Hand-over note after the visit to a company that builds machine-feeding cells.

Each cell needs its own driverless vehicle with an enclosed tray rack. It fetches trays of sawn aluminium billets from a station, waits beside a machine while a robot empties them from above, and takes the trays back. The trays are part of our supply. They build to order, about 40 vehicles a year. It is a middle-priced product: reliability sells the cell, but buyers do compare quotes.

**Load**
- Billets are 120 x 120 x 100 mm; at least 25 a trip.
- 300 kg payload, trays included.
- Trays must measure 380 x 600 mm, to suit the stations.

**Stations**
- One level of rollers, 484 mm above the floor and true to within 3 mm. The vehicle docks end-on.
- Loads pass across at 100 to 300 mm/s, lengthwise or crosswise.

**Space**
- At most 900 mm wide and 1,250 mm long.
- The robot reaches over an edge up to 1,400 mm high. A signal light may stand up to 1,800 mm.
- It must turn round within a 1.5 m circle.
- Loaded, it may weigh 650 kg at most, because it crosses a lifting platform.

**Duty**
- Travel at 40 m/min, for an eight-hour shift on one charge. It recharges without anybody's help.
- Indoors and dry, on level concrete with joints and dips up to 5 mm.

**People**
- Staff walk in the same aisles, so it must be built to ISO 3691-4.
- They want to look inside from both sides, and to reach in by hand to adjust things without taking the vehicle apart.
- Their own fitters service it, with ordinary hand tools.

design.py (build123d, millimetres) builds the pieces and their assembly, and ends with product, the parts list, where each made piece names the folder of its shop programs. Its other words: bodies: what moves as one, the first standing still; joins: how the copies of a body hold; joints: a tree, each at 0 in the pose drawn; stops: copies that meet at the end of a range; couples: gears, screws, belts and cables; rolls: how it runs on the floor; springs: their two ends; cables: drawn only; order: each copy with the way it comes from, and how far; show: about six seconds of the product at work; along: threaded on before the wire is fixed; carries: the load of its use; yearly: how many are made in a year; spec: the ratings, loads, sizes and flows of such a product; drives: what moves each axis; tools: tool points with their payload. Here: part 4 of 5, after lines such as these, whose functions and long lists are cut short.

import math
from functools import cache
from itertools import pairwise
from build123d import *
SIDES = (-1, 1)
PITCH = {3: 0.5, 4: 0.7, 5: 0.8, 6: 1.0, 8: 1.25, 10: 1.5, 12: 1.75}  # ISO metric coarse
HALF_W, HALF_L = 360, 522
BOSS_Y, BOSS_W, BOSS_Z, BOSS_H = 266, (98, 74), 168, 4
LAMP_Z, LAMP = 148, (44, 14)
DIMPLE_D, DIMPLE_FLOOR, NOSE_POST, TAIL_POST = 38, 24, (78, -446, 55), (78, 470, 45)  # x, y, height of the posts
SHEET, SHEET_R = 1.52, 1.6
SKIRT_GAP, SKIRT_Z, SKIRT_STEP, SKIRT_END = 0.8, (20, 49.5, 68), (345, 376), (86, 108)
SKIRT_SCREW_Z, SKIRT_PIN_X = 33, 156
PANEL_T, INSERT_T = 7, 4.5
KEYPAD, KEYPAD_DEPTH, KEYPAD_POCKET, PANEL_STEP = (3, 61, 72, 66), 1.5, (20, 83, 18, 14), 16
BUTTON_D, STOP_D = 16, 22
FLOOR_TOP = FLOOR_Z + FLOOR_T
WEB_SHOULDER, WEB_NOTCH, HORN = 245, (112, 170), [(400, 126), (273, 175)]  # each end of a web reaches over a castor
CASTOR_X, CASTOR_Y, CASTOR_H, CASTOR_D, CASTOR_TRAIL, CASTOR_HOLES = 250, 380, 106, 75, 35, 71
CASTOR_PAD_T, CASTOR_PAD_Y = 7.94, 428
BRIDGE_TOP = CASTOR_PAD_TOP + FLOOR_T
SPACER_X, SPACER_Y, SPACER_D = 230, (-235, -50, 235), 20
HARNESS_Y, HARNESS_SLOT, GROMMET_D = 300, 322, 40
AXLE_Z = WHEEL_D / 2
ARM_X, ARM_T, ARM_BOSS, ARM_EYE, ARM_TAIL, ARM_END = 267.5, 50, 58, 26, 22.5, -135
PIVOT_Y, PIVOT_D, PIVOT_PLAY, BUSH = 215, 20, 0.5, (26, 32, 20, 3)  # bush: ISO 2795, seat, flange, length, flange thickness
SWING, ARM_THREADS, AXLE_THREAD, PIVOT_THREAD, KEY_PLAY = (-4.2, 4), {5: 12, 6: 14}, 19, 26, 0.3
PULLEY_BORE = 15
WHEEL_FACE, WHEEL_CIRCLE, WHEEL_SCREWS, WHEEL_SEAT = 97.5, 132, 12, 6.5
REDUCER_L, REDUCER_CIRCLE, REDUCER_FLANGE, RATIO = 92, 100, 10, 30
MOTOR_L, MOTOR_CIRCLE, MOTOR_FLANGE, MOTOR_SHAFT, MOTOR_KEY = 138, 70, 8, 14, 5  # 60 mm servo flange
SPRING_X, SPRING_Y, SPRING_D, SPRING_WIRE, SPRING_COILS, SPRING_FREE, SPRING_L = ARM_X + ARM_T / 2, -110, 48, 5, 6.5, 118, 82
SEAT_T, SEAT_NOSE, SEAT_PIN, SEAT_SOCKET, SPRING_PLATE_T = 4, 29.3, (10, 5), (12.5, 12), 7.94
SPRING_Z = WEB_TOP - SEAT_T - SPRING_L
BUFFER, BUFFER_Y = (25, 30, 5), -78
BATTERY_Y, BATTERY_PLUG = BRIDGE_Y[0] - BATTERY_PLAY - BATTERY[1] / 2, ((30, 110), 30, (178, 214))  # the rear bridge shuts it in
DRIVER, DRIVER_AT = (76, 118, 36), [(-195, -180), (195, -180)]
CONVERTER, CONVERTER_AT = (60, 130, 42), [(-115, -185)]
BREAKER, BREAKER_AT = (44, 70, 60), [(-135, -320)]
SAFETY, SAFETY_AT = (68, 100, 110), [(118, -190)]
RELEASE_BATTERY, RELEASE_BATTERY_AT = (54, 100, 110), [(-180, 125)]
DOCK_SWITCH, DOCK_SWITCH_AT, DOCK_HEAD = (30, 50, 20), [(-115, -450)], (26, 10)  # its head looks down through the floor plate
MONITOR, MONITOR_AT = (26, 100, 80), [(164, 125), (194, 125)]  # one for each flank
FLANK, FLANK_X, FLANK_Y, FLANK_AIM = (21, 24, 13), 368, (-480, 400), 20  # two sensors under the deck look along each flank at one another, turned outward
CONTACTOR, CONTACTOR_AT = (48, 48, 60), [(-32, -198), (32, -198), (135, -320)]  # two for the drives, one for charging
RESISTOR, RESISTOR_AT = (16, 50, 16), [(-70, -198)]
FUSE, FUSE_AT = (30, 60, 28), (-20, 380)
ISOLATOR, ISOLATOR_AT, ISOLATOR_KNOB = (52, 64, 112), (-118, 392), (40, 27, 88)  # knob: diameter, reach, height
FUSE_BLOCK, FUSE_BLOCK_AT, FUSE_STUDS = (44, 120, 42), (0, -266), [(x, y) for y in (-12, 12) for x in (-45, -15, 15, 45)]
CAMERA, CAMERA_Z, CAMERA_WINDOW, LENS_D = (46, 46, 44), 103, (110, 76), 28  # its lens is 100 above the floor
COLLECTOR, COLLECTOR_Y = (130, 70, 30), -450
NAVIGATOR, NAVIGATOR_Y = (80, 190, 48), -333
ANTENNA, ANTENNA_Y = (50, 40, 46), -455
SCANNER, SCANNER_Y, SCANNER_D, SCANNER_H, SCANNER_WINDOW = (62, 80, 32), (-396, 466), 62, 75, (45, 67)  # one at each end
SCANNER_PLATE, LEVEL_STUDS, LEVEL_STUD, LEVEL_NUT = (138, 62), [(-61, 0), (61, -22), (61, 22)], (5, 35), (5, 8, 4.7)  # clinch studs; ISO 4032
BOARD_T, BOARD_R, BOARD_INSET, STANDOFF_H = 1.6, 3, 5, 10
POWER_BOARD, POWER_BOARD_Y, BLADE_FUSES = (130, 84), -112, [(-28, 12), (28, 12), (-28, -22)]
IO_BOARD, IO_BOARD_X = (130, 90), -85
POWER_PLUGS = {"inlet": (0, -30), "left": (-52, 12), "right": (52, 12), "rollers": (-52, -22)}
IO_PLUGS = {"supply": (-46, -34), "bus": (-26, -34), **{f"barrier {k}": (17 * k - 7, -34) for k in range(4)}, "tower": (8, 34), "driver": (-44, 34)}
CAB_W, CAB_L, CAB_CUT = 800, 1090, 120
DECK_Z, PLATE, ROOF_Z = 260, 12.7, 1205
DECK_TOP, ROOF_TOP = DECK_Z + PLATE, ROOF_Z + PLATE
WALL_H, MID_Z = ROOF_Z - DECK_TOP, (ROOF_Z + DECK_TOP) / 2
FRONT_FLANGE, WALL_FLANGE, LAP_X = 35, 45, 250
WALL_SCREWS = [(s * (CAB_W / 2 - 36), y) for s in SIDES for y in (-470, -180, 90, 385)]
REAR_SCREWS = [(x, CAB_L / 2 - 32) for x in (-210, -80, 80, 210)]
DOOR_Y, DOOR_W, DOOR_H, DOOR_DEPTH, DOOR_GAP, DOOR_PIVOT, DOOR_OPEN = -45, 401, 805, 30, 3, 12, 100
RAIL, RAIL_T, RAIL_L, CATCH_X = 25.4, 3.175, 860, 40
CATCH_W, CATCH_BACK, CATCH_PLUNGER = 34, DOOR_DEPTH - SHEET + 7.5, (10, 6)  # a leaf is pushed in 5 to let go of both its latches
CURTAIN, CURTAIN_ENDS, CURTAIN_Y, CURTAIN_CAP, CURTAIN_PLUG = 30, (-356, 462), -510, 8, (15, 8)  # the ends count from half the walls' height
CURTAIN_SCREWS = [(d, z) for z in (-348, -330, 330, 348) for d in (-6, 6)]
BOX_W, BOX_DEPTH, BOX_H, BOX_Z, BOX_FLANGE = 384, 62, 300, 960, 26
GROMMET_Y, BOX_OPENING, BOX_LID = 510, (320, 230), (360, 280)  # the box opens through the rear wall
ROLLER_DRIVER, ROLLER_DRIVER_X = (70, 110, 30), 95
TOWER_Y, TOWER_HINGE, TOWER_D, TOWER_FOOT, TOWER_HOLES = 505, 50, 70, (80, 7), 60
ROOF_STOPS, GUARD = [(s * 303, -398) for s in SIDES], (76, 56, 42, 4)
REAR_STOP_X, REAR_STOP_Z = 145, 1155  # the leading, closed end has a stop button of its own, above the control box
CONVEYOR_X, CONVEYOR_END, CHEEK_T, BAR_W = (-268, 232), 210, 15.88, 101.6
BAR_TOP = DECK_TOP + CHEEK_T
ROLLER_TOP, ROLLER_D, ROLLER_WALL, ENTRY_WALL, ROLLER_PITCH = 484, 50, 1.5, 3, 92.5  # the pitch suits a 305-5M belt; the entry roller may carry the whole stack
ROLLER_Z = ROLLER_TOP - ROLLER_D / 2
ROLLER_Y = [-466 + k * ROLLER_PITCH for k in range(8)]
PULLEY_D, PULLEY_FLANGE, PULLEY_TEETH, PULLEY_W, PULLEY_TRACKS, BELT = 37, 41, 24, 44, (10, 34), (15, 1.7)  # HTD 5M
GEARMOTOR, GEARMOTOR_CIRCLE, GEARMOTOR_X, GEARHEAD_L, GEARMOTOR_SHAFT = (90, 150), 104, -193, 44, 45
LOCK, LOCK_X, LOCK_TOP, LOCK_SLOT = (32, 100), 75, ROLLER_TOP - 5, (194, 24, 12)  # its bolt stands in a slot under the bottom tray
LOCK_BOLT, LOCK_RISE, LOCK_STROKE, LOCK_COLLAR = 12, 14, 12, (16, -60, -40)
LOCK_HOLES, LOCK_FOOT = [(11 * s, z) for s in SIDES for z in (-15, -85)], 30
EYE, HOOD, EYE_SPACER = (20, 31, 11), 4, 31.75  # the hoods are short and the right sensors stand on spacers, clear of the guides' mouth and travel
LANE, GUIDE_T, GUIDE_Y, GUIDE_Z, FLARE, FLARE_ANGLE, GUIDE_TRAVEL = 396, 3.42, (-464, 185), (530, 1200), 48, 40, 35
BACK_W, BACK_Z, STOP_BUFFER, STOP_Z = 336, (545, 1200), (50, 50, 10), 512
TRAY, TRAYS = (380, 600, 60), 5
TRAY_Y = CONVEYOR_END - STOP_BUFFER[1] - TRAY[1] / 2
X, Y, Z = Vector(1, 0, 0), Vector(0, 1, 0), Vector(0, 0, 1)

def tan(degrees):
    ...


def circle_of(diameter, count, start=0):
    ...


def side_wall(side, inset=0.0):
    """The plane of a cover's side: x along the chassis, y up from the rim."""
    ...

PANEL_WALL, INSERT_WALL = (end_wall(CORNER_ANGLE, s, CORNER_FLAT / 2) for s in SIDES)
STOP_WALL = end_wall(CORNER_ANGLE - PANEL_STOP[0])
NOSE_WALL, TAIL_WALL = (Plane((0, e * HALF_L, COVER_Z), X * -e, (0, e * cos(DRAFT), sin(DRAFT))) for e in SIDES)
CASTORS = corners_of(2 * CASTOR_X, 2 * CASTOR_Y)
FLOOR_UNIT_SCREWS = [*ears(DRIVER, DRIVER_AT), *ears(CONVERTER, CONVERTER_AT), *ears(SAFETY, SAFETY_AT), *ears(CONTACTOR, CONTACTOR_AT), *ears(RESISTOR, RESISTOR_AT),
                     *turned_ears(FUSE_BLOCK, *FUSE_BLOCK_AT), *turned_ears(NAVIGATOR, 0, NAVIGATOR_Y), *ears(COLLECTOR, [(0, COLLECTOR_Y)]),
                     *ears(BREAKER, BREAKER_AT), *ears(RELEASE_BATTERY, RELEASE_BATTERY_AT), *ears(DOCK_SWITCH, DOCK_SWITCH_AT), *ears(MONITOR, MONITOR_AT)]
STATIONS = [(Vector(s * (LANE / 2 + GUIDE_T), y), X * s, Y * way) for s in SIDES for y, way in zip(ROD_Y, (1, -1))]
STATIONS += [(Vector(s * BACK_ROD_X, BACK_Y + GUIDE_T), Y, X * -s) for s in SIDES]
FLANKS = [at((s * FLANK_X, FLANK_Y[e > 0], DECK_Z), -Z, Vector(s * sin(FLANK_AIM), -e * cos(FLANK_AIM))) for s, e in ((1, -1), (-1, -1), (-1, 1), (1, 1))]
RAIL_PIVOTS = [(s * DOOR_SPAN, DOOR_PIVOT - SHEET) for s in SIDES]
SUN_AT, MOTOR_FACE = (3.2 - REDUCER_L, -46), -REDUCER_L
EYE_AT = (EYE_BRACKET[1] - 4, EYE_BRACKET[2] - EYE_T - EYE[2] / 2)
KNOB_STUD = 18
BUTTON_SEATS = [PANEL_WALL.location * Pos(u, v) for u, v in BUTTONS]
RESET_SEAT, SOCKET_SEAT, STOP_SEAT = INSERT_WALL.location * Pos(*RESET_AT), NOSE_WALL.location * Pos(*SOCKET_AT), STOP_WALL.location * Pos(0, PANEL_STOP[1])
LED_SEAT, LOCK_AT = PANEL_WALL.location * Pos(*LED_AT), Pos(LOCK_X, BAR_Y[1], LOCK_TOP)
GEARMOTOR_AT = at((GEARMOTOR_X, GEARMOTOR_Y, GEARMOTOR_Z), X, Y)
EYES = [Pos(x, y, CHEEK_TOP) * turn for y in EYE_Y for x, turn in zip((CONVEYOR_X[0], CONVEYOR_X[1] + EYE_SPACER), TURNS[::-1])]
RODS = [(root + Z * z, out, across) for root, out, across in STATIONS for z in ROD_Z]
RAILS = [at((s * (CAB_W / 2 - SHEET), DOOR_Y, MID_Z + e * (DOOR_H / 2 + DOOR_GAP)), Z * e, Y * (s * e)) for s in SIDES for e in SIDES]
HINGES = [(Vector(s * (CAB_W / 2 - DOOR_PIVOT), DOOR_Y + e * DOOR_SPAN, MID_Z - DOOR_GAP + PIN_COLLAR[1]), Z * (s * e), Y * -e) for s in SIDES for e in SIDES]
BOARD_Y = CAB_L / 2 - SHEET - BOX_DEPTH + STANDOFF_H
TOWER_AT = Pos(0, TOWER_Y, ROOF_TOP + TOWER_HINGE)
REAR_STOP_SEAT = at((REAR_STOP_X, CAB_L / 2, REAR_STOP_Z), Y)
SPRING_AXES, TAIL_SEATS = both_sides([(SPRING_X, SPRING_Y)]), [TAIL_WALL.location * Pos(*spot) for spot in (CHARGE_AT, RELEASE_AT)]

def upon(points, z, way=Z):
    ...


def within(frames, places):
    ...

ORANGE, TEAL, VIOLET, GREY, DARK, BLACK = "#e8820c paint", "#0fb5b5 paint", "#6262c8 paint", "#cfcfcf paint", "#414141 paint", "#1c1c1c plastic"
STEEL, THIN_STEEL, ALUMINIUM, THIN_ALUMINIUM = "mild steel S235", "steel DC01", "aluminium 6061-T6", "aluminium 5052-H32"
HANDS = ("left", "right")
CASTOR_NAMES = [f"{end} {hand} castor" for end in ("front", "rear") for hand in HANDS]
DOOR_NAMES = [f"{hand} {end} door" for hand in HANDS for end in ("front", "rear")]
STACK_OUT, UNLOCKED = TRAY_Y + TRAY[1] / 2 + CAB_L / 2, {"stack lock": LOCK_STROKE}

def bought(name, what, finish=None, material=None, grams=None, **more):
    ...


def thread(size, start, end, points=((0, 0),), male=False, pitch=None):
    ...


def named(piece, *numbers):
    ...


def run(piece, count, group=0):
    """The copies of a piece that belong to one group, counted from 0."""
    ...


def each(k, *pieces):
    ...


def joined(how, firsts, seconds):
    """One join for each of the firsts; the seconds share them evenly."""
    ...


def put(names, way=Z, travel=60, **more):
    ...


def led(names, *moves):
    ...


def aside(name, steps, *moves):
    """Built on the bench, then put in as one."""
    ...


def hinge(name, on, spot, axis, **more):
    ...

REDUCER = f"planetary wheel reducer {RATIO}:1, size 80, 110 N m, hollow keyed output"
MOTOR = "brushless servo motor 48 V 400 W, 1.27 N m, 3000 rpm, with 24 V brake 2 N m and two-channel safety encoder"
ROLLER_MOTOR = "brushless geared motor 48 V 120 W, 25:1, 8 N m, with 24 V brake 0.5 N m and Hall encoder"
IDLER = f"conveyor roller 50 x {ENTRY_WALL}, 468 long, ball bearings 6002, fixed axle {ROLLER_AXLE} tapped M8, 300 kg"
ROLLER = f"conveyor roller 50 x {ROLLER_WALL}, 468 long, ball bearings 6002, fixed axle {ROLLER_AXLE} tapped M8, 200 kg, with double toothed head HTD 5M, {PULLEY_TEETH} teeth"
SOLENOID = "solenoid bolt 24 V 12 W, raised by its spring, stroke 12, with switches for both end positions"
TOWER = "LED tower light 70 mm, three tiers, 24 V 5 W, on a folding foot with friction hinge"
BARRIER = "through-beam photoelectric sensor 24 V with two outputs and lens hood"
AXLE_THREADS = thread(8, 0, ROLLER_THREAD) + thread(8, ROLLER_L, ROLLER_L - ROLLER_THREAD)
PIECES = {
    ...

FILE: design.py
    **bought("Levelling stud", "STUD M{}x{}".format(*LEVEL_STUD), "zinc steel"), **bought("Levelling nut", f"ISO4032 M{LEVEL_NUT[0]}", "zinc steel"),
    **bought("Entry roller axle", IDLER, "zinc steel", "steel", 640, threads=AXLE_THREADS), **bought("Entry roller tube", IDLER, "#f2f2f2 paint", "steel", 1650),
    **bought("Roller axle", ROLLER, "zinc steel", "steel", 640, threads=AXLE_THREADS), **bought("Roller tube", ROLLER, "#f2f2f2 paint", "steel", 850),
    **bought("Roller head", ROLLER, "white plastic", "PA6-GF30", 60),
    **bought("Shaft seal", "radial shaft seal DIN 3760 32x47x7", "black rubber", "rubber NBR"),
    **bought("Circlip", "circlip DIN 471 25x1.2", "blackened steel", "spring steel", flexible=True),
    **bought("Reducer key", "parallel key DIN 6885 A 6x6x22", "steel", "steel C45"), **bought("Hub key", "parallel key DIN 6885 A 8x7x20", "steel", "steel C45"),
    **bought("Pulley key", "parallel key DIN 6885 A 5x5x25", "steel", "steel C45"), **bought("Skirt pin", "weld pin ISO 13918 UT 6x10", "#e4e4e4 paint", STEEL),
    **bought("Reducer housing", REDUCER, "blackened steel", "steel", 1700, threads=thread(5, -REDUCER_L, 12 - REDUCER_L, circle_of(MOTOR_CIRCLE, 4, 45))),
    **bought("Reducer output", REDUCER, "steel", "steel", 500), **bought("Reducer input", REDUCER, "steel", "steel", 300),
    **bought("Wheel motor", MOTOR, "black paint", "aluminium", 1400), **bought("Wheel motor rotor", MOTOR, "steel", "steel", 450),
    **bought("Tyre", "tyre 200x40, polyurethane 93 Shore A, treaded, bonded to the core", "#8c8a48 plastic", "polyurethane", 480),
    **bought("Rubber buffer", "rubber buffer 25x30 with M6 stud", "black rubber", "rubber NR", 25, threads=thread(6, 0, -BUFFER[2], male=True)),
    **bought("Battery", "LiFePO4 battery 48 V 60 Ah with protection board, thermistor and CAN charge gauge", "#24406c paint", "steel", 26000),
    **bought("Wheel driver", "servo driver 48 V, 15 A rated, 45 A peak, 24 V logic, CANopen, safe torque off, brake output", "black paint", "aluminium", 450),
    **bought("Converter", "DC converter 48 V to 24 V, 480 W, fused, with enable input", "aluminium", "aluminium", 600),
    **bought("Circuit breaker", "electronic circuit breaker 24 V, six current-limiting channels of 1 to 6 A", "#8a8e94 plastic", "PC", 170),
    **bought("Safety controller", "modular safety controller 24 V, two channels, PL d, with safe speed and direction for two encoders, and muting", "yellow plastic", "PC", 520),
    **bought("Flank monitor", "evaluation unit for two ultrasonic safety sensors, 24 V 3 W, PL d", "yellow plastic", "PC", 200),
    **bought("Flank sensor", "ultrasonic safety sensor, cone 34 deg, range 2 m, fed by its 24 V evaluation unit", BLACK, "PBT-GF30", 15),
    **bought("Dock switch", "coded RFID safety switch 24 V, PL e, range 20 mm", "yellow plastic", "PBT-GF30", 80),
    **bought("Release battery", "sealed lead battery module 24 V 1.3 Ah with trickle charger, 2 A fuse and two diode outputs", "#8a8e94 paint", "steel", 1400),
    **bought("Release switch", "key switch 22 mm, 24 V 3 A, one make and two break contacts, key held when on", BLACK, "PA6", 60, threads=thread(STOP_D, 0, -22, male=True, pitch=1)),
    **bought("Charging socket", "touch-safe panel socket 22 mm, two poles 60 V 30 A, with pilot contact and cap", BLACK, "PA6", 45, threads=thread(STOP_D, 0, -22, male=True, pitch=1)),
    **bought("Contactor", "DC contactor 48 V 100 A, 24 V coil with suppressor, mirror contact", BLACK, "PA6-GF30", 200),
    **bought("Main fuse", "fuse holder with 60 A 58 V fuse", BLACK, "PA6-GF30", 80),
    **bought("Isolator", "enclosed rotary DC isolator, two poles, 63 A 60 V, lockable", "#b01414 plastic", "PC", 380),
    **bought("Fuse block", "stud fuse block 58 V with minus bar, fuses 15 A, 30 A and 50 A", BLACK, "PA6-GF30", 220),
    **bought("Precharge resistor", "wirewound resistor 22 ohm 50 W in aluminium case", "aluminium", "aluminium", 35),
    **bought("Floor camera", "floor code camera 24 V 4 W, field 120 x 80 at 100 mm", "#2858a0 paint", "aluminium", 160),
    **bought("Charging collector", "two-pole charging collector 60 V 40 A", BLACK, "PA6-GF30", 500),
    **bought("Navigation controller", "navigation controller 24 V 20 W with gyro, CAN, Ethernet and radio", "#404448 paint", "aluminium", 900),
    **bought("Radio antenna", "dual-band antenna 2.4 and 5 GHz", BLACK, "ABS", 60),
    **bought("Safety laser scanner", "safety laser scanner 24 V 4 W, 3 m field", "#d8b810 paint", "aluminium", 650),
    **bought("Board standoff", "hexagon standoff M3x10, male and female", "brass", "brass C360", threads=thread(3, 0, -4.5, male=True) + thread(3, STANDOFF_H, 2.5)),
    **bought("Nose post", "hexagon standoff M6x55, male and female", "zinc steel", "steel", threads=thread(6, 0, -7.5, male=True) + thread(6, NOSE_POST[2], NOSE_POST[2] - 15)),
    **bought("Tail post", "hexagon standoff M6x45, male and female", "zinc steel", "steel", threads=thread(6, 0, -7.5, male=True) + thread(6, TAIL_POST[2], TAIL_POST[2] - 15)),
    **bought("Push button", "push button 16 mm, 24 V 1 A", "#1c2438 plastic", "PC", 12, threads=thread(BUTTON_D, 0, -18, male=True, pitch=1)),
    **bought("Power button", "illuminated latching push button 16 mm, 24 V 1 A", "white plastic", "PC", 12, threads=thread(BUTTON_D, 0, -18, male=True, pitch=1)),
    **bought("Service socket", "panel socket USB-A, 16 mm", "#c8e8ec plastic", "PC", 12, threads=thread(BUTTON_D, 0, -18, male=True, pitch=1)),
    **bought("Button nut", "panel nut M16x1", "zinc steel", "brass C360", threads=thread(BUTTON_D, 0, 4, pitch=1)),
    **bought("Panel stop button", "emergency stop button 22 mm, two break contacts, 24 V 3 A", "#b01414 plastic", "PA6", 40, threads=thread(STOP_D, 0, -22, male=True, pitch=1)),
    **bought("Roof stop button", "emergency stop button 22 mm with 38 mm head, two break contacts, 24 V 3 A", "#a01010 plastic", "PA6", 50, threads=thread(STOP_D, 0, -22, male=True, pitch=1)),
    **bought("Stop button nut", "panel nut M22x1", BLACK, "PA6", threads=thread(STOP_D, 0, 4, pitch=1)),
    **bought("Tail panel nut", "panel nut M22x1", BLACK, "PA6", threads=thread(STOP_D, 0, 4, pitch=1)),
    **bought("Stop guard", "guard for a 22 mm emergency stop", "#dcdc14 plastic", "PA6"),
    **bought("Side lamp", "LED marker lamp 24 V 0.5 W, self-adhesive", "white plastic", "PC", 10),
    **bought("Status LED", "LED indicator 3 mm, 24 V 10 mA, with resistor and leads", "#2fb4c4 plastic", "PC", 2),
    **bought("Bumper", "safety edge 22x10, self-adhesive, 8k2 end resistor", "#3c3c3c rubber", "rubber EPDM"),
    **bought("Deck grommet", "cable grommet 40 mm", "black rubber", "rubber EPDM"), **bought("Box grommet", "cable grommet 40 mm", "black rubber", "rubber EPDM"),
    **bought("Pulley", "double timing pulley HTD 5M, 24 teeth, bore 15 with keyway", "aluminium", ALUMINIUM,
             threads=[{"male": False, "d": 5, "pitch": PITCH[5], "from": [0, -PULLEY_FLANGE / 2, PULLEY_W / 2], "to": [0, -PULLEY_BORE / 2 - 2.3, PULLEY_W / 2]}]),
    **bought("Toothed belt", "high-torque toothed belt HTD 305-5M-15 HP, for a pull of 630 N", "black rubber", "rubber CR"),
    **bought("Roller gearmotor", ROLLER_MOTOR, "#505458 paint", "aluminium", 2900), **bought("Roller gearmotor shaft", ROLLER_MOTOR, "steel", "steel", 100),
    **bought("Stack lock", SOLENOID, "zinc steel", "steel", 520,
             threads=[{"male": False, "d": 5, "pitch": PITCH[5], "from": [-LOCK[0] / 2, y, z], "to": [12 - LOCK[0] / 2, y, z]} for y, z in LOCK_HOLES]),
    **bought("Stack lock bolt", SOLENOID, "stainless steel", "steel", 80),
    **bought("Roller driver", "brushless motor driver 48 V, 5 A rated, 10 A peak, 24 V logic, safe torque off, brake output", "black paint", "aluminium", 250),
    **bought("Light barrier", BARRIER, BLACK, "PBT-GF30", 15),
    **bought("Star knob", "star knob 38 mm with M8 stud", BLACK, "PA6-GF30", 26, threads=thread(8, 0, KNOB_STUD - 5, male=True)),
    **bought("Stop buffer", "rubber buffer 50x50 with M10 insert", "black rubber", "rubber NR", 150, threads=thread(10, 0, STOP_BUFFER[2])),
    **bought("Clinch nut", "CLINCH M5"), **bought("Clinch standoff", f"STANDOFF M3x{STANDOFF_H}"),
    **bought("Magnet catch", "magnetic push latch 40 N with reed switch", BLACK, "PA6", 30), **bought("Top catch", "magnetic push latch 20 N", BLACK, "PA6", 20),
    **bought("Light curtain", "safety light curtain, field 670 mm, 24 V 4 W", "#161616 paint", "aluminium", 800, threads=thread(3, 0, 8, CURTAIN_SCREWS)),
    **bought("Tower light foot", TOWER, "#b4b4b4 plastic", "ABS", 120), **bought("Tower light body", TOWER, "#a8a8a8 plastic", "ABS", 300), **bought("Tower light lens", TOWER, "#101010 plastic", "PC", 60),
}

BODIES, JOINTS, STOPS, COUPLES, SPRINGS, JOINS = {"frame": ["Floor plate-1"]}, [], [], [], [], []
for k, (s, hand) in enumerate(zip(SIDES, HANDS)):
    arm, wheel, rotor, guide_name = (f"{hand} {part}" for part in ("swing arm", "wheel", "rotor", "guide"))
    BODIES[arm] = [*each(k, "Swing arm", "Outer spacer", "Bearing cap", "Shaft seal", "Reducer housing", "Wheel motor", "Preload screw", "Preload nut", "Lower spring seat"), *run("Pivot bush", 2, k),
                   *run("Axle bearing outer ring", 2, k), *run("Cap screw", 4, k), *run("Reducer screw", 4, k), *run("Motor screw", 4, k)]
    BODIES[wheel] = [*each(k, "Axle", "Circlip", "Reducer key", "Hub key", "Bearing spacer", "Reducer output", "Wheel hub", "Hub washer", "Hub screw", "Wheel core", "Tyre"),
                     *run("Axle bearing inner ring", 2, k), *run("Wheel screw", WHEEL_SCREWS, k)]
    BODIES[rotor] = each(k, "Wheel motor rotor", "Reducer input")
    BODIES[guide_name] = [f"{hand.title()} guide-1", *run("Guide rod", 4, k), *run("Guide screw", 4, k)]
    JOINTS += [hinge(arm, "frame", (s * SPRING_X, PIVOT_Y, AXLE_Z), -X, range=list(SWING)),
               hinge(wheel, arm, (s * SPRING_X, 0, AXLE_Z), X), hinge(rotor, arm, (s * (ARM_X + MOTOR_FACE), 0, AXLE_Z), X),
               {"name": guide_name, "type": "slide", "on": "frame", "moves": guide_name, "at": list(RODS[4 * k][0]), "axis": list(X * s), "range": [-GUIDE_TRAVEL, GUIDE_TRAVEL],
                "after": {**UNLOCKED, "roller drive": math.degrees(2 * STACK_OUT / ROLLER_D) - 1}, "holds_by": each(4 * k, "Clamp set screw", "Guide rod")}]
    STOPS += [{"joint": arm, "at": SWING[0], "between": each(k, "Swing arm", "Rubber buffer")}, {"joint": arm, "at": SWING[1], "between": each(k, "Lower spring seat", "Spring seat")},
              *[{"joint": guide_name, "at": e * GUIDE_TRAVEL, "between": each(4 * k, "Guide rod", "Clamp set screw")} for e in SIDES]]
    COUPLES.append({"follows": rotor, "drive": wheel, "ratio": RATIO, "between": each(k, "Reducer input", "Reducer output"), "unit": True})
    SPRINGS.append({"copy": f"Suspension spring-{k + 1}", "from": [arm, [s * SPRING_X, SPRING_Y, SPRING_Z]], "to": ["frame", [s * SPRING_X, SPRING_Y, SPRING_Z + SPRING_L]]})
    JOINS += [[*each(k, "Circlip", "Axle"), "snap"], [*each(k, "Shaft seal", "Bearing cap"), "press"], [*each(k, "Tyre", "Wheel core"), "glue"]]
for k, (name, (x, y)) in enumerate(zip(CASTOR_NAMES, CASTORS)):
    BODIES[name], BODIES[f"{name} wheel"] = each(k, "Castor fork"), each(k, "Castor wheel")
    JOINTS += [hinge(name, "frame", (x, y, CASTOR_H - 14), Z), hinge(f"{name} wheel", name, (x, y + CASTOR_TRAIL, CASTOR_D / 2), X)]
ROLLER_NAMES = ["entry roller", *[f"roller {k}" for k in range(1, len(ROLLER_Y))]]
for k, (name, y) in enumerate(zip(ROLLER_NAMES, ROLLER_Y)):
    BODIES[name] = each(k - 1, "Roller tube", "Roller head") if k else ["Entry roller tube-1"]
    JOINTS.append(hinge(name, "frame", (0, y, ROLLER_Z), X))
TOOTHED = [*run("Roller head", 7), "Pulley-1"]
for k in range(7, 0, -1):
    COUPLES.append({"follows": ROLLER_NAMES[k], "drive": (*ROLLER_NAMES, "roller drive")[k + 1], "between": TOOTHED[k - 1:k + 1], "belt": f"Toothed belt-{k}"})
for k, (name, (spot, axis, _)) in enumerate(zip(DOOR_NAMES, HINGES)):
    BODIES[name] = each(k, "Door", "Pane tape", "Door pane")
    JOINTS.append(hinge(name, "frame", spot, axis, range=[0, DOOR_OPEN], holds_by=each(k, "Magnet catch", "Door")))
    STOPS += [{"joint": name, "at": 0, "between": each(k, "Door", "Magnet catch")}, {"joint": name, "at": DOOR_OPEN, "between": [f"Door-{k + 1}", f"Side frame-{k // 2 + 1}"]}]
BODIES |= {"roller drive": ["Roller gearmotor shaft-1", *each(0, "Pulley", "Pulley key", "Pulley set screw")], "stack lock": ["Stack lock bolt-1"],
           "tower light": ["Tower light body-1", *run("Tower light lens", 3)],
           "stack": [*run("Tray", TRAYS), *run("Tray post", 6 * TRAYS), *run("Workpiece", 6 * TRAYS)]}
JOINTS += [hinge("roller drive", "frame", GEARMOTOR_AT.position, X, after=UNLOCKED),
           {"name": "stack lock", "type": "slide", "on": "frame", "moves": "stack lock", "at": list(LOCK_AT.position), "axis": list(-Z), "range": [0, LOCK_STROKE]},
           hinge("tower light", "frame", TOWER_AT.position, X, range=[0, 90], holds_by=["Tower light foot-1", "Tower light body-1"]),
           {"name": "stack", "type": "slide", "on": "frame", "moves": "stack", "at": [0, TRAY_Y, ROLLER_TOP], "axis": list(-Y), "range": [0, STACK_OUT], "loose": True, "after": UNLOCKED}]
STOPS += [{"joint": "stack", "at": 0, "between": ["Tray-1", "Stop buffer-1"]}, *[{"joint": "stack lock", "at": end, "between": ["Stack lock bolt-1", "Stack lock-1"]} for end in (0, LOCK_STROKE)]]
COUPLES.append({"follows": "stack", "drive": ROLLER_NAMES[1], "between": ["Tray-1", "Roller tube-1"], "friction": True})

# The frame is MAG welded, the door rails spot welded and the skirts' pins stud welded.
# Panes, lamps, pads, edges and inserts are bonded with elastic acrylic tape or glue.
JOINS += [
    *joined("weld", [*run("Side web", 2), *run("Bulkhead", 4), *run("Gusset", 4), *run("Frame lug", 4), *run("Plain lug", 8), *run("Cover lug", 4)], ["Floor plate-1"]),
    *[join for piece in ("Bulkhead", "Castor pad") for join in joined("weld", run(piece, 4), named("Side web", 2, 1, 1, 2))],
    *[join for piece in ("Gusset", "Castor pad") for join in joined("weld", run(piece, 4), run("Bulkhead", 4))],
    *joined("weld", run("Gusset", 4), run("Castor pad", 4)), *joined("weld", run("Door rail", 4), run("Side frame", 2)),
    *joined("press", run("Pivot bush", 4), run("Swing arm", 2)), *joined("press", run("Axle bearing outer ring", 4), run("Swing arm", 2)),
    *joined("press", run("Axle bearing inner ring", 4), run("Axle", 2)), *joined("weld", run("Skirt pin", 4), run("Skirt", 2)),
    *joined("press", run("Clinch nut", 6), run("Side frame", 2)), *joined("press", named("Clinch nut", 7, 8, 9, 10), ["Control box-1"]), *joined("press", run("Clinch standoff", 6), ["Control box-1"]),
    *joined("press", named("Clinch nut", 11, 12, 13, 14), ["Rear wall-1"]), *joined("press", run("Levelling stud", 6), run("Castor bridge", 2)),
    *joined("press", run("Bridge dowel", 4), named("Castor pad", 2, 1, 3, 4)),
    *joined("glue", ["Antenna window-1", "Corner insert-1", *run("Side lamp", 2)], ["Front cover-1"]), *joined("glue", ["Light guide-1", "Status LED-1"], ["Control panel-1"]),
    *joined("glue", run("Battery pad", 2), ["Battery strap-1"]),
    *joined("glue", run("Bumper", 2), run("Skirt", 2)), *joined("glue", run("Pane tape", 4), run("Door", 4)), *joined("glue", run("Door pane", 4), run("Pane tape", 4)),
    ["Deck grommet-1", "Deck-1", "snap"], *joined("snap", run("Box grommet", 2), ["Control box-1"]),
    *joined("rests", run("Workpiece", 6 * TRAYS), run("Tray", TRAYS)), *[[f"Tray-{k + 2}", post, "rests"] for k in range(TRAYS - 1) for post in run("Tray post", 6, k)],
]


def drive_steps(k, out):
    def one(*pieces):
        return each(k, *pieces)

    def bearing(n):
        return each(2 * k + n, "Axle bearing outer ring", "Axle bearing inner ring")

    module = [put(one("Swing arm")), put(f"Pivot bush-{2 * k + 1}", -out), put(f"Pivot bush-{2 * k + 2}", out), put(bearing(0), out), put(one("Bearing spacer", "Outer spacer"), out), put(bearing(1), out),
              *aside(f"cap {k + 1}", [put(one("Bearing cap")), put(one("Shaft seal"), out)], out * 60), put(run("Cap screw", 4, k), out), put(one("Axle"), out, 120), put(one("Circlip"), -out),
              put(one("Reducer key", "Hub key"), -Y, 8), put(one("Reducer housing", "Reducer output", "Reducer input"), -out), put(run("Reducer screw", 4, k), -out),
              put(one("Wheel motor", "Wheel motor rotor"), -out), put(run("Motor screw", 4, k), -out)]
    spring = [put(one("Lower spring seat")), put(one("Suspension spring")), put(one("Spring seat"))]
    return [put(one("Spring plate")), put(run("Flange screw", 2, k)), *aside(f"drive module {k + 1}", module, out * 20, Z * 27, out * 340),
            put(one("Pivot pin"), out, 110), led(one("Pivot washer"), -out * 80, Z * 200), led(one("Pivot screw"), -out * 80, Z * 200), put(one("Pivot bracket"), out), put(run("Bracket screw", 2, k)),
            # With the arm on its buffer, the spring slides in slack between its seats. The preload screw then squeezes it, and the nut locks the screw
            *aside(f"spring {k + 1}", spring, -Z * (SEAT_PIN[1] + 1), -Y * 70, out * 120), *aside(f"preload screw {k + 1}", [put(one("Preload screw")), put(one("Preload nut"), Z, 90)], -Z * 140),
            put(one("Wheel arch"), out), *[put(named(piece, k + 1, k + 3), travel=20) for piece in ("Arch sleeve", "Arch screw")], put(one("Wheel hub"), out), put(one("Hub washer"), out), put(one("Hub screw"), out),
            *aside(f"wheel {k + 1}", [put(one("Wheel core")), put(one("Tyre"), out)], out * 80), put(run("Wheel screw", WHEEL_SCREWS, k), out)]


def unit_screws(*pairs):
    """The pairs of screws that follow those of the floor plate's units, counted from 0."""
    return [name for pair in pairs for name in run("Unit screw", 2, len(FLOOR_UNIT_SCREWS) // 2 + pair)]


def bridge_steps(k, units, screws):
    return [put(f"Castor bridge-{k + 1}"), put(run("Levelling stud", 3, k), -Z), put(run("Levelling nut", 3, 2 * k)), put(f"Scanner plate-{k + 1}"), put(run("Levelling nut", 3, 2 * k + 1)),
            put([f"Safety laser scanner-{k + 1}", *units]), put(screws, travel=120)]


def front_cover_steps():
    panel, insert = PANEL_WALL.z_dir, INSERT_WALL.z_dir
    return [put("Front cover-1"), put("Antenna window-1"), put("Control panel-1", panel), put("Light guide-1", panel), put("Status LED-1", -panel, 30), put("Corner insert-1", insert),
            put([*run("Push button", 6), "Power button-1"], panel), put(run("Button nut", 7), -panel, 30), put("Push button-7", insert), put("Button nut-8", -insert, 40),
            put("Service socket-1", NOSE_WALL.z_dir), put("Button nut-9", -NOSE_WALL.z_dir, 30), put("Panel stop button-1", STOP_WALL.z_dir), put("Stop button nut-1", -STOP_WALL.z_dir, 40),
            *[put(f"Side lamp-{k + 1}", side_wall(s).z_dir) for k, s in enumerate(SIDES)], *aside("front skirt", skirt_steps(0, -Y), -Z * 60)]


def skirt_steps(k, out):
    return [put(f"Skirt-{k + 1}"), put(run("Skirt pin", 2, k), -out), put(f"Bumper-{k + 1}", out, 160)]

def conveyor_steps():
    motor = [put("Motor bracket-1"), put(["Roller gearmotor-1", "Roller gearmotor shaft-1"], X), put(run("Gearmotor screw", 4), X),
             put("Pulley key-1", -Z, 8), put("Pulley-1", -X), put("Pulley set screw-1", -Z)]
    lock = [put("Lock bracket-1"), put(["Stack lock-1", "Stack lock bolt-1"], X), put(run("Lock screw", 4), -X)]
    stop = [put("Stop bar-1"), put(run("Stop buffer", 2), -Y), put(run("Buffer screw", 2), Y)]
    steps = [put(["Front bar-1", *run("Cross bar", 2)]), put(["Left conveyor side-1", "Right conveyor side-1"]), put(run("Cheek screw", 12), -Z), put("Belt guard-1", Z, 220), put(run("Mount screw", 2), travel=18),
             *aside("roller motor", motor, X * 80, Z * 200), *aside("stack lock", lock, Z * 200), put(named("Mount screw", 3, 4, 5, 6), travel=18)]
    # The rollers drop in one by one from the motor's end. Each head is put through its belts on the way down, and the roller is pushed taut before its screws are tightened
    for k in range(7, -1, -1):
        roller = each(k - 1, "Roller axle", "Roller tube", "Roller head") if k else ["Entry roller axle-1", "Entry roller tube-1"]
        steps += [put(roller), *[{"put": [f"Toothed belt-{k}"], "in_place": "threaded"}] * (k > 0), put(f"Roller screw-{k + 1}", -X), put(f"Roller screw-{k + 9}", X)]
    steps += [put("Belt cover-1"), put(run("Belt cover screw", 4)), *aside("stop bar", stop, Y * 80), put(run("Stop bar screw", 4), Y)]
    for k in range(4):
        sensor = [put(f"Sensor bracket-{k + 1}"), put(f"Light barrier-{k + 1}", -Z), put(run("Sensor screw", 2, k), -Z)]
        steps += [*[put(f"Sensor spacer-{k // 2 + 1}", X)] * (k % 2), *aside(f"light barrier {k + 1}", sensor, Z * 60), put(run(("Sensor bracket screw", "Spacer screw")[k % 2], 2, k // 2), X * SIDES[k % 2])]
    return steps


def guide_steps():
    steps = [put(run("Upright foot", 6)), put(run("Foot screw", 12)), put(run("Upright", 6), travel=80)]
    for k, (_, out, across) in enumerate(STATIONS):
        steps += [put(f"Foot set screw-{k + 1}", across, 20), *[put(clamp, travel=560) for clamp in run("Cross clamp", 2, k)], put(run("Star knob", 2, k), -across, 20),
                  put(run("Guide rod", 2, k), out, 120), put(run("Clamp set screw", 2, k), across, 20)]
    for k, (plate, way) in enumerate((("Left guide-1", X), ("Right guide-1", -X), ("Back plate-1", -Y))):
        steps += [put(plate, Z, 720), put(run("Guide screw", 4, k), way, 30)]
    return steps


def wall_steps(k, out):
    steps = [put(f"Side frame-{k + 1}"), put(run("Door rail", 2, k), -out), put(run("Clinch nut", 3, k), -Y, 20)]
    for n in (2 * k, 2 * k + 1):
        pivots = [pivot + 1 for pivot, place in enumerate(within(RAILS, upon(RAIL_PIVOTS, 0))) if (place.position - HINGES[n][0]).cross(Z).length < 1]
        leaf = [put(f"Door-{n + 1}"), put(f"Pane tape-{n + 1}", -out), put(f"Door pane-{n + 1}", -out), put(f"Door pivot-{pivots[0]}", -Z), put(f"Door pivot-{pivots[1]}")]
        steps += [*aside(DOOR_NAMES[n], leaf, out * 60), put(f"Door screw-{pivots[0]}", -Z, 20), put(f"Door screw-{pivots[1]}", Z, 20)]
    return [*steps, put([*run("Magnet catch", 2, k), *run("Top catch", 2, k)], -out), put(run("Catch screw", 4, 2 * k), -Z, 20), put(run("Catch screw", 4, 2 * k + 1), Z, 20),
            put(f"Light curtain-{k + 1}", -out), put(run("Curtain screw", 8, k), out)]


def wall_screw_steps(before, lift, away):
    """The screws of the walls' flanges come in along the aisle between doors and uprights."""
    aisle = CAB_W / 2 - WALL_FLANGE - 9
    return [led(f"Wall screw-{before + k + 1}", lift, Vector(math.copysign(aisle, x) - x, min(0, CAB_L / 2 - CAB_CUT - 20 - y)), away) for k, (x, y) in enumerate(WALL_SCREWS + REAR_SCREWS)]


BOX_STEPS = [put("Control box-1"), put([*named("Clinch nut", 7, 8, 9, 10), *run("Clinch standoff", 6)], -Y), put("Box grommet-1", Z, 20), put("Box grommet-2", -Z, 20),
             put(["IO board-1", "Roller driver-1"], Y), put([*run("Board screw", 4, 1), *run("Driver screw", 2)], Y)]
REAR_WALL_STEPS = [put("Rear wall-1"), put(named("Clinch nut", 11, 12, 13, 14), -Y), put("Panel stop button-2", Y), put("Stop button nut-4", -Y),
                   *aside("control box", BOX_STEPS, -Y * 80), put(named("Wall screw", 31, 32, 33, 34), Y)]
ROOF_STEPS = [put("Roof-1"), put(run("Stop guard", 2)), put(run("Roof stop button", 2)), put(named("Stop button nut", 2, 3), -Z),
              put(["Tower light foot-1", "Tower light body-1", *run("Tower light lens", 3)]), put(run("Tower screw", 4), travel=20)]
REAR_COVER_STEPS = [put("Rear cover-1"), put(["Charging socket-1", "Release switch-1"], TAIL_WALL.z_dir), put(run("Tail panel nut", 2), -TAIL_WALL.z_dir, 50)]
DECK_STEPS = [put("Deck-1"), put("Deck grommet-1"), put(run("Flank sensor", 4), -Z), put(run("Sensor screw", 8, 1), -Z)]
STACK_STEPS = [step for k in range(TRAYS) for step in (put(f"Tray-{k + 1}"), put(run("Tray post", 6, k)), put(run("Workpiece", 6, k), travel=100))]
# In service, each cover slides out under the deck with its skirt, after six screws; the front one bares the fuse block, power board and drivers. With the rear cover and the rear bridge off, and its strap eased, the battery slides out backwards.
# A spring or a drive module comes out sideways under the deck: with that side jacked up and the covers off, the preload screw is backed out through the floor plate; the spring plate stays on.
# With the rack empty and the belt cover off, a long driver reaches all six deck screws, and deck, conveyor and cabinet lift off as one.
# The control box is wired through its lid, which goes on last.
ORDER = [
    put("Floor plate-1"), put([*run("Frame lug", 4), *run("Plain lug", 8), *run("Cover lug", 4)]), put(run("Bulkhead", 4)), put(run("Gusset", 4), travel=100), put(run("Castor pad", 4)), put(run("Side web", 2), travel=120),
    *[put(each(k, "Castor plate", "Castor fork", "Castor wheel"), -Z, 120) for k in range(4)], put(run("Castor screw", 16), -Z, 100), put(run("Rubber buffer", 2)), put(run("Bridge dowel", 4)),
    *drive_steps(0, -X), *drive_steps(1, X),
    *[led(f"Wheel driver-{k + 1}", Z * 20, X * -s * 40, Z * 220) for k, s in enumerate(SIDES)],
    put(["Converter-1", "Safety controller-1", *run("Contactor", 3), "Precharge resistor-1", "Fuse block-1", "Navigation controller-1", "Charging collector-1", "Camera bracket-1",
         "Circuit breaker-1", "Release battery-1", "Dock switch-1", *run("Flank monitor", 2)], travel=240),
    put([*run("Unit screw", len(FLOOR_UNIT_SCREWS)), *unit_screws(0)], travel=240), put("Floor camera-1"), put(unit_screws(1)), put(run("Board standoff", 4)), put("Power board-1"), put(run("Board screw", 4)),
    put("Battery-1", Y, HALF_L), *aside("battery strap", [put("Battery strap-1"), put(run("Battery pad", 2), -Z)], Z * 40), put(run("Strap screw", 2)),
    *aside("front bridge", bridge_steps(0, ["Radio antenna-1"], unit_screws(2, 5)), Z * 60),
    *aside("rear bridge", bridge_steps(1, ["Main fuse-1", "Isolator-1"], unit_screws(3, 4, 6)), Z * 6, Y * 160), put(run("Bridge screw", 8)),
    put([*run("Nose post", 2), *run("Tail post", 2)]), put(run("Deck spacer", 6)), *aside("front cover", front_cover_steps(), -Y * CAB_L), *aside("rear cover", REAR_COVER_STEPS, Y * CAB_L),
    *aside("rear skirt", skirt_steps(1, Y), Y * HALF_L), put(run("Cover sleeve", 4)), put(run("Cover screw", 4, 1)),
    *[put(named(piece, k + 1, k + 3), X * s) for piece in ("Cover cup", "Cover screw", "Skirt screw") for k, s in enumerate(SIDES)],
    *aside("deck", DECK_STEPS, Z * 60), put(run("Deck screw", 6)),
    *aside("conveyor", conveyor_steps(), Z * 60), put(run("Bar screw", 4), travel=200), *guide_steps(),
    *aside("left wall", wall_steps(0, -X), -X * 200), *aside("right wall", wall_steps(1, X), X * 200), *aside("rear wall", REAR_WALL_STEPS, Y * 100),
    *wall_screw_steps(0, Z * 20, Z * WALL_H), put(run("Wall screw", 6, 4), Y), *aside("roof", ROOF_STEPS, Z * 80), *wall_screw_steps(12, -Z * 20, -Y * CAB_L),
    put("Box lid-1", Y), put(run("Lid screw", 4), Y), {"group": "tray stack", "steps": STACK_STEPS}, put("@tray stack", -Y, STACK_OUT, aside={"Stack lock bolt-1": [0, 0, -LOCK_STROKE]}),
]


def cable(d, finish, *way, end="frame"):
    """Straight runs between the corners of way, joined by bends of a little over three diameters' radius."""
    spots = [Vector(*point) for point in way]
    heads = [(b - a).normalized() for a, b in pairwise(spots)]
    marks = [(spots[0], heads[0])]
    for spot, a, b in zip(spots[1:], heads, heads[1:]):
        lead = 3.4 * d * tan(a.get_angle(b) / 2)
        marks += [(spot - a * lead, a), (spot + b * lead, b)]
    through = [["frame", list(spot), list(head)] for spot, head in marks]
    return {"d": d, "finish": f"{finish} rubber", "through": [*through, [end, list(spots[-1]), list(heads[-1])]]}


def plug(size, spot, end, k=0, plugs=2, base=FLOOR_TOP, turned=False):
    """The floor of one of a unit's sockets."""
    across, along = (k - (plugs - 1) / 2) * (size[0] - 4) / plugs, end * (size[1] / 2 - 10)
    return Vector(*spot, base + size[2] - 8) + (Vector(along, across) if turned else Vector(across, along))


def rise(point, z):
    """A point, and the corner above it."""
    return [point, Vector(point.X, point.Y, z)]


def drop(z, point):
    return rise(point, z)[::-1]


def navigator(end, k, shift=0):
    return plug(NAVIGATOR, (shift, NAVIGATOR_Y), end, k, 3, FLOOR_TOP, True)


def safety(end, k, shift=0):
    return plug(SAFETY, SAFETY_AT[0], end, k) + X * shift


def converter(end, k, shift=0):
    return plug(CONVERTER, CONVERTER_AT[0], end, k) + X * shift


def breaker(end, k):
    return plug(BREAKER, BREAKER_AT[0], end, k, 3)


def release(end, k, shift=0):
    return plug(RELEASE_BATTERY, RELEASE_BATTERY_AT[0], end, k) + X * shift


def monitor(k, end, shift=0):
    return plug(MONITOR, MONITOR_AT[k], end, 0, 1) + X * shift


def stud(k, end):
    return Vector(*CONTACTOR_AT[k], FLOOR_TOP + CONTACTOR[2]) + Y * (12 * end)


def battery(z):
    """On the left face of the battery's plug."""
    return Vector(BATTERY_PLUG[0][0], FUSE_AT[1], z)


def isolator(side, z):
    return Vector(ISOLATOR_AT[0] + side * ISOLATOR[1] / 2, FUSE_AT[1], z)


def fuse_stud(k):
    return Vector(*FUSE_BLOCK_AT, FLOOR_TOP + FUSE_BLOCK[2]) + FUSE_STUDS[k]


def over(d, finish, start, z, end):
    """A cable that rises from one terminal, runs level at z, and drops on another."""
    return cable(d, finish, *rise(start, z), *drop(z, end))


def power_plug(name, shift=0):
    return Vector(*POWER_PLUGS[name], FLOOR_TOP + STANDOFF_H + BOARD_T) + Vector(shift, POWER_BOARD_Y)


def io_plug(name, stand):
    """The corner in front of one of the IO board's plugs, and the plug."""
    u, v = IO_PLUGS[name]
    return [Vector(IO_BOARD_X - u, y, BOX_Z + v) for y in (BOARD_Y + stand, BOARD_Y + BOARD_T)]


def roller_plug(end, k, shift=0):
    spot = plug(ROLLER_DRIVER, (ROLLER_DRIVER_X + shift, BOX_Z), end, k, base=0)
    return [Vector(spot.X, y, spot.Y) for y in (BOARD_Y + spot.Z + 26, BOARD_Y + spot.Z)]


def lane(k, *heights):
    """Points of one of the fourteen lanes through the grommets."""
    a, b = [*circle_of(22, 10), (-3, 0), (3.5, -2), (3, 3.5), (13.5, 4.5)][k]
    return [Vector(a, GROMMET_Y + b, z) for z in heights]


def trunk(k):
    """From the chassis past the battery, through deck and bottom grommet, into the control box."""
    a, b, _ = lane(k, 0)[0] - Y * GROMMET_Y
    x, y = SPACER_X + a, HARNESS_Y + b
    return [(x, -150, HIGH - b), (x, y, HIGH - b), (x, y, DECK_TOP + 60), *lane(k, DECK_TOP + 200, BOX_Z - 110)]


def into_trunk(start, k):
    return [*rise(start, trunk(k)[0][2]), *trunk(k)]


def motor_cables(k, s):
    arm, driver, motor_end = f"{HANDS[k]} swing arm", DRIVER_AT[k], ARM_X + MOTOR_FACE - MOTOR_L
    inner, outer = 1 - k, k
    return [cable(7, "black", *rise(power_plug(HANDS[k]), 92), (s * 165, -100, 92), *drop(92, plug(DRIVER, driver, -1, inner))),
            cable(7, "orange", *rise(plug(DRIVER, driver, 1, outer) - X * (s * 10), 170), (s * (motor_end + 41), -112, 170), (s * (motor_end + 41), -108, AXLE_Z), (s * (motor_end + 41), -42, AXLE_Z), end=arm),
            cable(5, "green", *rise(plug(DRIVER, driver, 1, inner), 150), (s * (motor_end + 12), -118, 150), (s * (motor_end + 12), -104, AXLE_Z), (s * (motor_end + 12), -39, AXLE_Z), end=arm),
            cable(4, "yellow", *rise(safety(1, 0, -11), 146 + 16 * k), (s * (motor_end + 17), -92, 146 + 16 * k), (s * (motor_end + 17), -84, AXLE_Z), (s * (motor_end + 17), -39, AXLE_Z), end=arm),
            cable(3, "brown", *rise(release(-1, 1, 4 * s), 158 + 4 * k), (-160 + 4 * s, 30, 158 + 4 * k), (s * (motor_end + 48), -76, 158 + 4 * k), (s * (motor_end + 48), -72, AXLE_Z),
                  (s * (motor_end + 48), -42, AXLE_Z), end=arm),
            over(4, "blue", breaker(1, 2 * k), 134 + 42 * k, plug(DRIVER, driver, 1, outer) + X * (s * 6)),
            over(4, "yellow", safety(-1, k, 3), 158, plug(DRIVER, driver, -1, outer) - X * (s * 12)),
            over(4, "purple", navigator(s, 2, 2), HIGH - 36, plug(DRIVER, driver, -1, outer) - X * (s * 6)),
            over(4, "yellow", safety(1, 0, 4 * s), 150, Vector(*CONTACTOR_AT[k], FLOOR_TOP + CONTACTOR[2] - 10) + X * 15)]


def panel_cable(seat, back, *rest):
    """From the back of something in the nose, up over the castor pad."""
    start, bend = ((seat * Pos(0, 0, back - reach)).position for reach in (0, 14))
    return cable(3, "grey", start, bend, (bend.X * 0.85, -CASTOR_PAD_Y - 12, 152), *rest)


def flank_cable(n):
    """Along the deck's underside, and down through the rear cover's slot behind the side web."""
    start, bend = ((FLANKS[n] * Pos(-FLANK[0] / 2 - reach, 0, FLANK[2] / 2)).position for reach in (0, 14))
    y, low, inner = WEB_SHOULDER + 11 + 8 * n, 140 - 5 * n, SPACER_X - 60
    return cable(3, "yellow", start, bend, (math.copysign(inner, bend.X), bend.Y, bend.Z), (inner, y, bend.Z), *drop(bend.Z, Vector(SPACER_X - 22, y, low)),
                 *drop(low, monitor(bend.X > 0, 1, 4 * SIDES[n % 2])))


def tail_cable(d, finish, k, pin, *rest):
    """From the back of the charging socket or the release switch, in over the rear bridge."""
    return cable(d, finish, *[(TAIL_SEATS[k] * Pos(*pin, -42 - reach)).position for reach in (0, 24)], *rest)


def cabinet_cables(k, s):
    aisle, under, tier = s * (CAB_W / 2 - 60), ROOF_Z - 12, 2 + 5 * (1 - k)
    stop = Vector(*ROOF_STOPS[k], ROOF_TOP + GUARD[3] - 42)
    foot = Vector(s * (CAB_W / 2 - SHEET - CURTAIN / 2), CURTAIN_Y, MID_Z + CURTAIN_ENDS[0] - CURTAIN_PLUG[1])  # the curtain's lead rises behind its bar
    leads = [[*rise(stop, stop.Z - 22), (aisle - s * 6, stop.Y + 70, stop.Z - 22), (aisle - s * 6, stop.Y + 140, under), (aisle - s * 6, BEHIND, under)],
             [*rise(foot, foot.Z - 22), *rise(foot + (0, 28, -22), under - 4), (aisle, CURTAIN_Y + 28, under - 4), (aisle, BEHIND + 8, under)]]
    found = []
    for n, lead in enumerate(leads):
        top = lane(tier + n, under)[0]
        found.append(cable(4, "yellow", *into_trunk(safety(1, 1, 3 * s + n), tier + n)[:-1], top, *lead[::-1]))
    track, catch = (6, 1)[k], Vector(s * (CAB_W / 2 - SHEET - CATCH_BACK - 3.5), DOOR_Y, DECK_TOP + 60)
    way = into_trunk(safety(1, 0, -4 - 2 * s), track)[:5]
    found += [cable(3, "yellow", *way, (way[-1][0] + s * 30, BEHIND, catch.Z), (catch.X, BEHIND, catch.Z), catch + Y * (CATCH_X + CATCH_W / 2)),
              cable(3, "yellow", *[catch + Y * (e * (CATCH_X - CATCH_W / 2)) for e in SIDES])]
    for n in range(2):
        eye, side, number = EYES[2 * n + k], CONVEYOR_X[k] + (-8, 2)[k], 2 * n + k
        start = (eye * Pos(EYE_AT[0] - EYE[0] / 2, -s * EYE[1] / 2, EYE_AT[1])).position
        ahead, track, low = start + Y * 18, (6, 1, 4, 9)[number], ROLLER_Z - 28 + 8 * n
        way = [ahead, *[(side, ahead.Y, start.Z)] * (s < 0), (side, ahead.Y + 24, low), (side, BEHIND + 20, low)]
        if s > 0:  # the receivers' second outputs mute the curtain
            found.append(cable(3, "yellow", *into_trunk(safety(1, 1, 9 + 2 * n), (4, 9)[n])[:5], (side, HARNESS_Y - 30, low - 4), (side, ahead.Y + 24, low - 4), ahead + X * 5, start + X * 5))
        if number == 0:  # this one runs inside the side plate, on the belt guard's floor
            inside = CONVEYOR_X[0] + CHEEK_T + 2
            way = [*rise(Vector(inside + 2, start.Y + 14, start.Z), BAR_TOP + SHEET + 2), (inside, BEHIND + 20, BAR_TOP + SHEET + 2)]
        found.append(cable(3, "grey", start, *way, *lane(track, low, BOX_Z - 110), *io_plug(f"barrier {number}", 36)))
    return found


# Rails: the battery gives 48 V. Its only leads pass the 60 A main fuse, right behind its plug, and the two-pole isolator, whose knob looks out of the rear cover, to the fuse block.
# From there: two contactors in series switch the drives' 48 V to the power board, which fuses each wheel driver at 25 A and the roller driver at 7.5 A. The first one closes alone for
# 0.3 s, so that the drivers charge through the 22 ohm resistor across the second (2.6 A); their mirror contacts are read before every start.
# A 50 A fuse and the third contactor lead to the charging shoes, which are dead until the navigation controller, parked on a charger's code, closes it.
# A 30 A fuse leads to the charging socket, which needs no controller: a mains charger wakes and fills a flat battery there. Its pilot contact tells the safety controller, which holds the drives off.
# The battery reports its charge over CAN, and the vehicle goes to a charger in time.
# A 15 A fuse feeds the converter, which the power button switches on and off. It gives 24 V, 20 A, over 2.5 mm2 to the circuit breaker, whose channels limit and cut each branch alone, blue cables:
# safety controller with its sensors, coils and the stack lock 3.3 A (cut at 5), navigation controller 2 A (3), each wheel driver's logic and brake 1 A (2),
# IO board with tower light and the roller driver's logic and brake 2 A (4), and the release battery's trickle charger 0.3 A (1).
# Wheel motors (10 A, 30 A peak) and their brakes: a wheel driver each, orange cables; their encoders: green cables to the drivers, yellow ones to the safety controller. CAN: purple cables.
# One push button lifts both wheel brakes while it is held, so that the vehicle can be pushed with the drives dead. With the whole vehicle dead, the key switch in the tail
# puts the release battery straight on both brakes (0.6 A, two hours), brown cables; its break contacts go to the safety controller, which then holds the drives off.
# Roller motor (3.5 A, 5.5 A peak), its brake and Hall encoder: the roller driver, orange cable; the IO board gives it 24 V, direction and speed.
# Stack lock: its coil (0.5 A) and its two switches go to the safety controller. The rollers first press the stack home; they run out only once the bolt reports down,
# and a loaded vehicle travels only once it reports up in the tray's slot.
# Light barriers and tower light: IO board, grey cables. Camera, antenna, charging contactor, side lamps, status LED, buttons and socket: navigation controller, grey cables.
# The four stop buttons, both scanners, the flank sensors' two monitors, both bumpers, the doors' reed switches, the dock switch and the light curtain go to the safety controller, yellow cables, but a grey one from the chassis panel's stop button.
# It picks the fields by the two encoders' speed and direction alone. It mutes the curtain only at standstill, with the dock switch over a station's coded tag, and in the light barriers' sequence.
# It lets the rollers run only over the tag of a station whose fence keeps hands out of the roof opening.
# It has the drivers brake on a ramp (stop category 1), then drops both contactors, the torque of all three drivers and the lock's coil: the brakes fall in and the bolt rises.
# Cables are tied to frame, walls and roof every 200 on adhesive mounts, and those of covers, rear bridge, conveyor and deck part at plugs; ties and plugs are left undrawn
HIGH, BEHIND, POWER_X = 204, 360, -188
PANEL_BACK = PANEL_T - KEYPAD_DEPTH
FUSE_PLUGS = [plug(FUSE, FUSE_AT, s, 0, 1, BRIDGE_TOP, True) for s in SIDES]
SHOES = [plug(COLLECTOR, (0, COLLECTOR_Y), 1, k) for k in range(2)]
GEARMOTOR_PLUG = (GEARMOTOR_AT * Pos(12, GEARMOTOR[0] / 2 + 2, GEARMOTOR[1] - 59)).position
LOCK_LEAD = LOCK_AT.position - Z * LOCK[1]
CABLES = [
    cable(7, "red", battery(190), *drop(190, FUSE_PLUGS[1])), cable(7, "red", *rise(FUSE_PLUGS[0], 186), isolator(1, 186)), cable(7, "black", battery(204), isolator(1, 204)),
    *[cable(7, finish, isolator(-1, z), (POWER_X, FUSE_AT[1], z), (POWER_X, fuse_stud(k).Y, z), *drop(z, fuse_stud(k))) for k, (finish, z) in enumerate((("red", 186), ("black", 210)))],
    over(6, "red", fuse_stud(7), 120, stud(1, -1)), over(6, "red", stud(1, 1), 112, stud(0, -1)), over(6, "red", stud(0, 1), 112, power_plug("inlet", -3.6)), over(6, "black", fuse_stud(5), 128, power_plug("inlet", 3.6)),
    *[cable(3, "red", *rise(Vector(RESISTOR_AT[0][0], stud(0, end).Y, FLOOR_TOP + RESISTOR[2]), stud(0, end).Z - 4), stud(0, end) - (4, 0, 4)) for end in SIDES],
    over(7, "red", fuse_stud(3), 120, stud(2, 1)), over(7, "red", stud(2, -1), 109, SHOES[1]), over(7, "black", fuse_stud(2), 100, SHOES[0]),
    over(3, "grey", navigator(1, 1, 3), 92, Vector(*CONTACTOR_AT[2], FLOOR_TOP + CONTACTOR[2] - 10) - X * 15),
    over(6, "black", fuse_stud(4), 104, converter(-1, 1)),
    *[lead for k, s in enumerate(SIDES) for lead in motor_cables(k, s)],
    over(7, "blue", converter(-1, 0, 3), 112, Vector(*BREAKER_AT[0], FLOOR_TOP + BREAKER[2] - 8)),
    over(5, "blue", breaker(-1, 1), 180, safety(-1, 0, -4)), over(5, "blue", breaker(-1, 2), 104, navigator(-1, 1)),
    cable(5, "blue", *into_trunk(breaker(1, 1), 5), *io_plug("supply", 40)),
    cable(4, "blue", *rise(breaker(-1, 0), 176), (-176, -60, 176), *drop(176, release(-1, 0, 6))),
    tail_cable(7, "brown", 1, (0, 0), (-172, 420, 156), *drop(156, release(1, 1))),
    cable(3, "yellow", *rise(release(-1, 0, -3), 166), (-160, 10, 166), *drop(166, safety(1, 0, 11))),
    *[tail_cable(6, finish, 0, (3, v), *[(x, y, 164 + v) for x, y in ((176, 400), (176, 270), (150, 220), (150, -40))], (66, -130, 188 + v), *drop(188 + v, terminal))
      for finish, v, terminal in (("red", -4, fuse_stud(6)), ("black", 4, fuse_stud(5) - Y * 3))],
    tail_cable(3, "yellow", 0, (-6, 0), (188, 400, 176), (188, -100, 176), *drop(176, safety(1, 1, -11))),
    cable(4, "purple", (BATTERY_PLUG[0][1], FUSE_AT[1], HIGH), (148, FUSE_AT[1], HIGH), (148, 330, HIGH + 18), (148, -250, HIGH + 18), *drop(HIGH + 18, navigator(1, 1, 1))),
    *[flank_cable(n) for n in range(4)],
    *[cable(4, "yellow", *rise(monitor(k, -1), 170), (MONITOR_AT[k][0], -100, 170), *drop(170, safety(1, 1, 11 * k))) for k in range(2)],
    cable(3, "yellow", *rise(plug(DOCK_SWITCH, DOCK_SWITCH_AT[0], 1, 0, 1), 92), (-104, -345, 92), (-100, -300, 150), *drop(150, safety(-1, 0, -10))),
    cable(5, "black", *into_trunk(power_plug("rollers"), 12), *roller_plug(-1, 1, 6)),
    cable(4, "purple", *into_trunk(navigator(1, 1, -2), 0), *io_plug("bus", 30)),
    over(4, "purple", navigator(1, 2, -2), HIGH - 18, safety(-1, 1, -3)),
    over(4, "grey", navigator(-1, 2, -2), HIGH + 14, plug(CAMERA, (0, 0), -1, 0, 1, CAMERA_Z)),
    cable(3, "grey", (ANTENNA[1] / 2, ANTENNA_Y, 150), (56, ANTENNA_Y, 150), (62, ANTENNA_Y + 42, 166), *drop(166, navigator(1, 0, -3))),
    cable(4, "yellow", (20, SCANNER_Y[0] + SCANNER[0] / 2, 152), (20, -340, 152), *drop(152, safety(-1, 0, 6))),
    cable(4, "yellow", (25, SCANNER_Y[1] - SCANNER[0] / 2, 150), (25, 412, 150), (196, 412, 150), (196, 330, HIGH), (196, -120, HIGH), *drop(HIGH, safety(1, 0))),
    cable(3, "yellow", (0, -HALF_L - SKIRT_GAP - SHEET, SKIRT_SCREW_Z), (0, -506, SKIRT_SCREW_Z), (104, -500, SKIRT_SCREW_Z), (104, -380, 100), (104, -350, 100), (104, -290, 146), *drop(146, safety(-1, 0))),
    cable(3, "yellow", (0, HALF_L + SKIRT_GAP + SHEET, SKIRT_SCREW_Z), (0, 506, SKIRT_SCREW_Z), (154, 500, SKIRT_SCREW_Z), (154, 330, SKIRT_SCREW_Z), (154, 280, HIGH - 20), (204, 250, HIGH - 20),
          (204, -110, HIGH - 20), *drop(HIGH - 20, safety(1, 1, 6))),
    *[cable(3, "grey", (s * (HALF_W - 8.6), -BOSS_Y, LAMP_Z), (s * 320, -BOSS_Y, LAMP_Z), (s * 295, -345, 166), (s * 130, -372, 172), *drop(172, navigator(s, 0))) for s in SIDES],
    *[panel_cable(seat, PANEL_BACK - 32, (-125, -400, 172), *drop(172, navigator(-1, 0, 3))) for seat in BUTTON_SEATS[:-1]],
    panel_cable(BUTTON_SEATS[-1], PANEL_BACK - 32, (-140, -400, 160), *drop(160, converter(-1, 0, -7))),
    panel_cable(SOCKET_SEAT, PANEL_BACK - 22, (-110, -410, 172), *drop(172, navigator(-1, 0, -3))),
    panel_cable(LED_SEAT, -16, (-140, -395, 172), *drop(172, navigator(-1, 0, 6))),
    panel_cable(RESET_SEAT, -32, (125, -400, 172), *drop(172, navigator(1, 0, 3))),
    panel_cable(STOP_SEAT, PANEL_BACK - 42, (-195, -330, 144), (-150, -300, 144), *drop(144, safety(-1, 1))),
    *[lead for k, s in enumerate(SIDES) for lead in cabinet_cables(k, s)],
    cable(5, "orange", GEARMOTOR_PLUG, GEARMOTOR_PLUG + Y * 36, GEARMOTOR_PLUG + (0, 70, -25), GEARMOTOR_PLUG + (0, 110, -25), *lane(10, GEARMOTOR_PLUG.Z - 25, BOX_Z - 110), *roller_plug(-1, 0)),
    cable(5, "yellow", *into_trunk(safety(1, 1, -7), 10)[:5], (LOCK_X, CONVEYOR_END + 30, DECK_TOP + 60), *drop(DECK_TOP + 60, LOCK_LEAD)),
    cable(3, "yellow", *into_trunk(safety(1, 0, 7), 11), *roller_plug(-1, 1, -6)),
    cable(5, "blue", *io_plug("driver", 46)[::-1], *roller_plug(1, 0)),
    # The tower light's own lead goes on through its hinge
    cable(5, "grey", (0, TOWER_Y, ROOF_TOP + 20), (0, TOWER_Y, ROOF_Z - 20), *lane(10, ROOF_Z - 50, BOX_Z + 110), *io_plug("tower", 36)),
    cable(4, "yellow", *into_trunk(safety(1, 1, -5), 13)[:-1], *lane(13, REAR_STOP_Z), *[(REAR_STOP_SEAT * Pos(0, 0, -42 - reach)).position for reach in (30, 0)]),
]
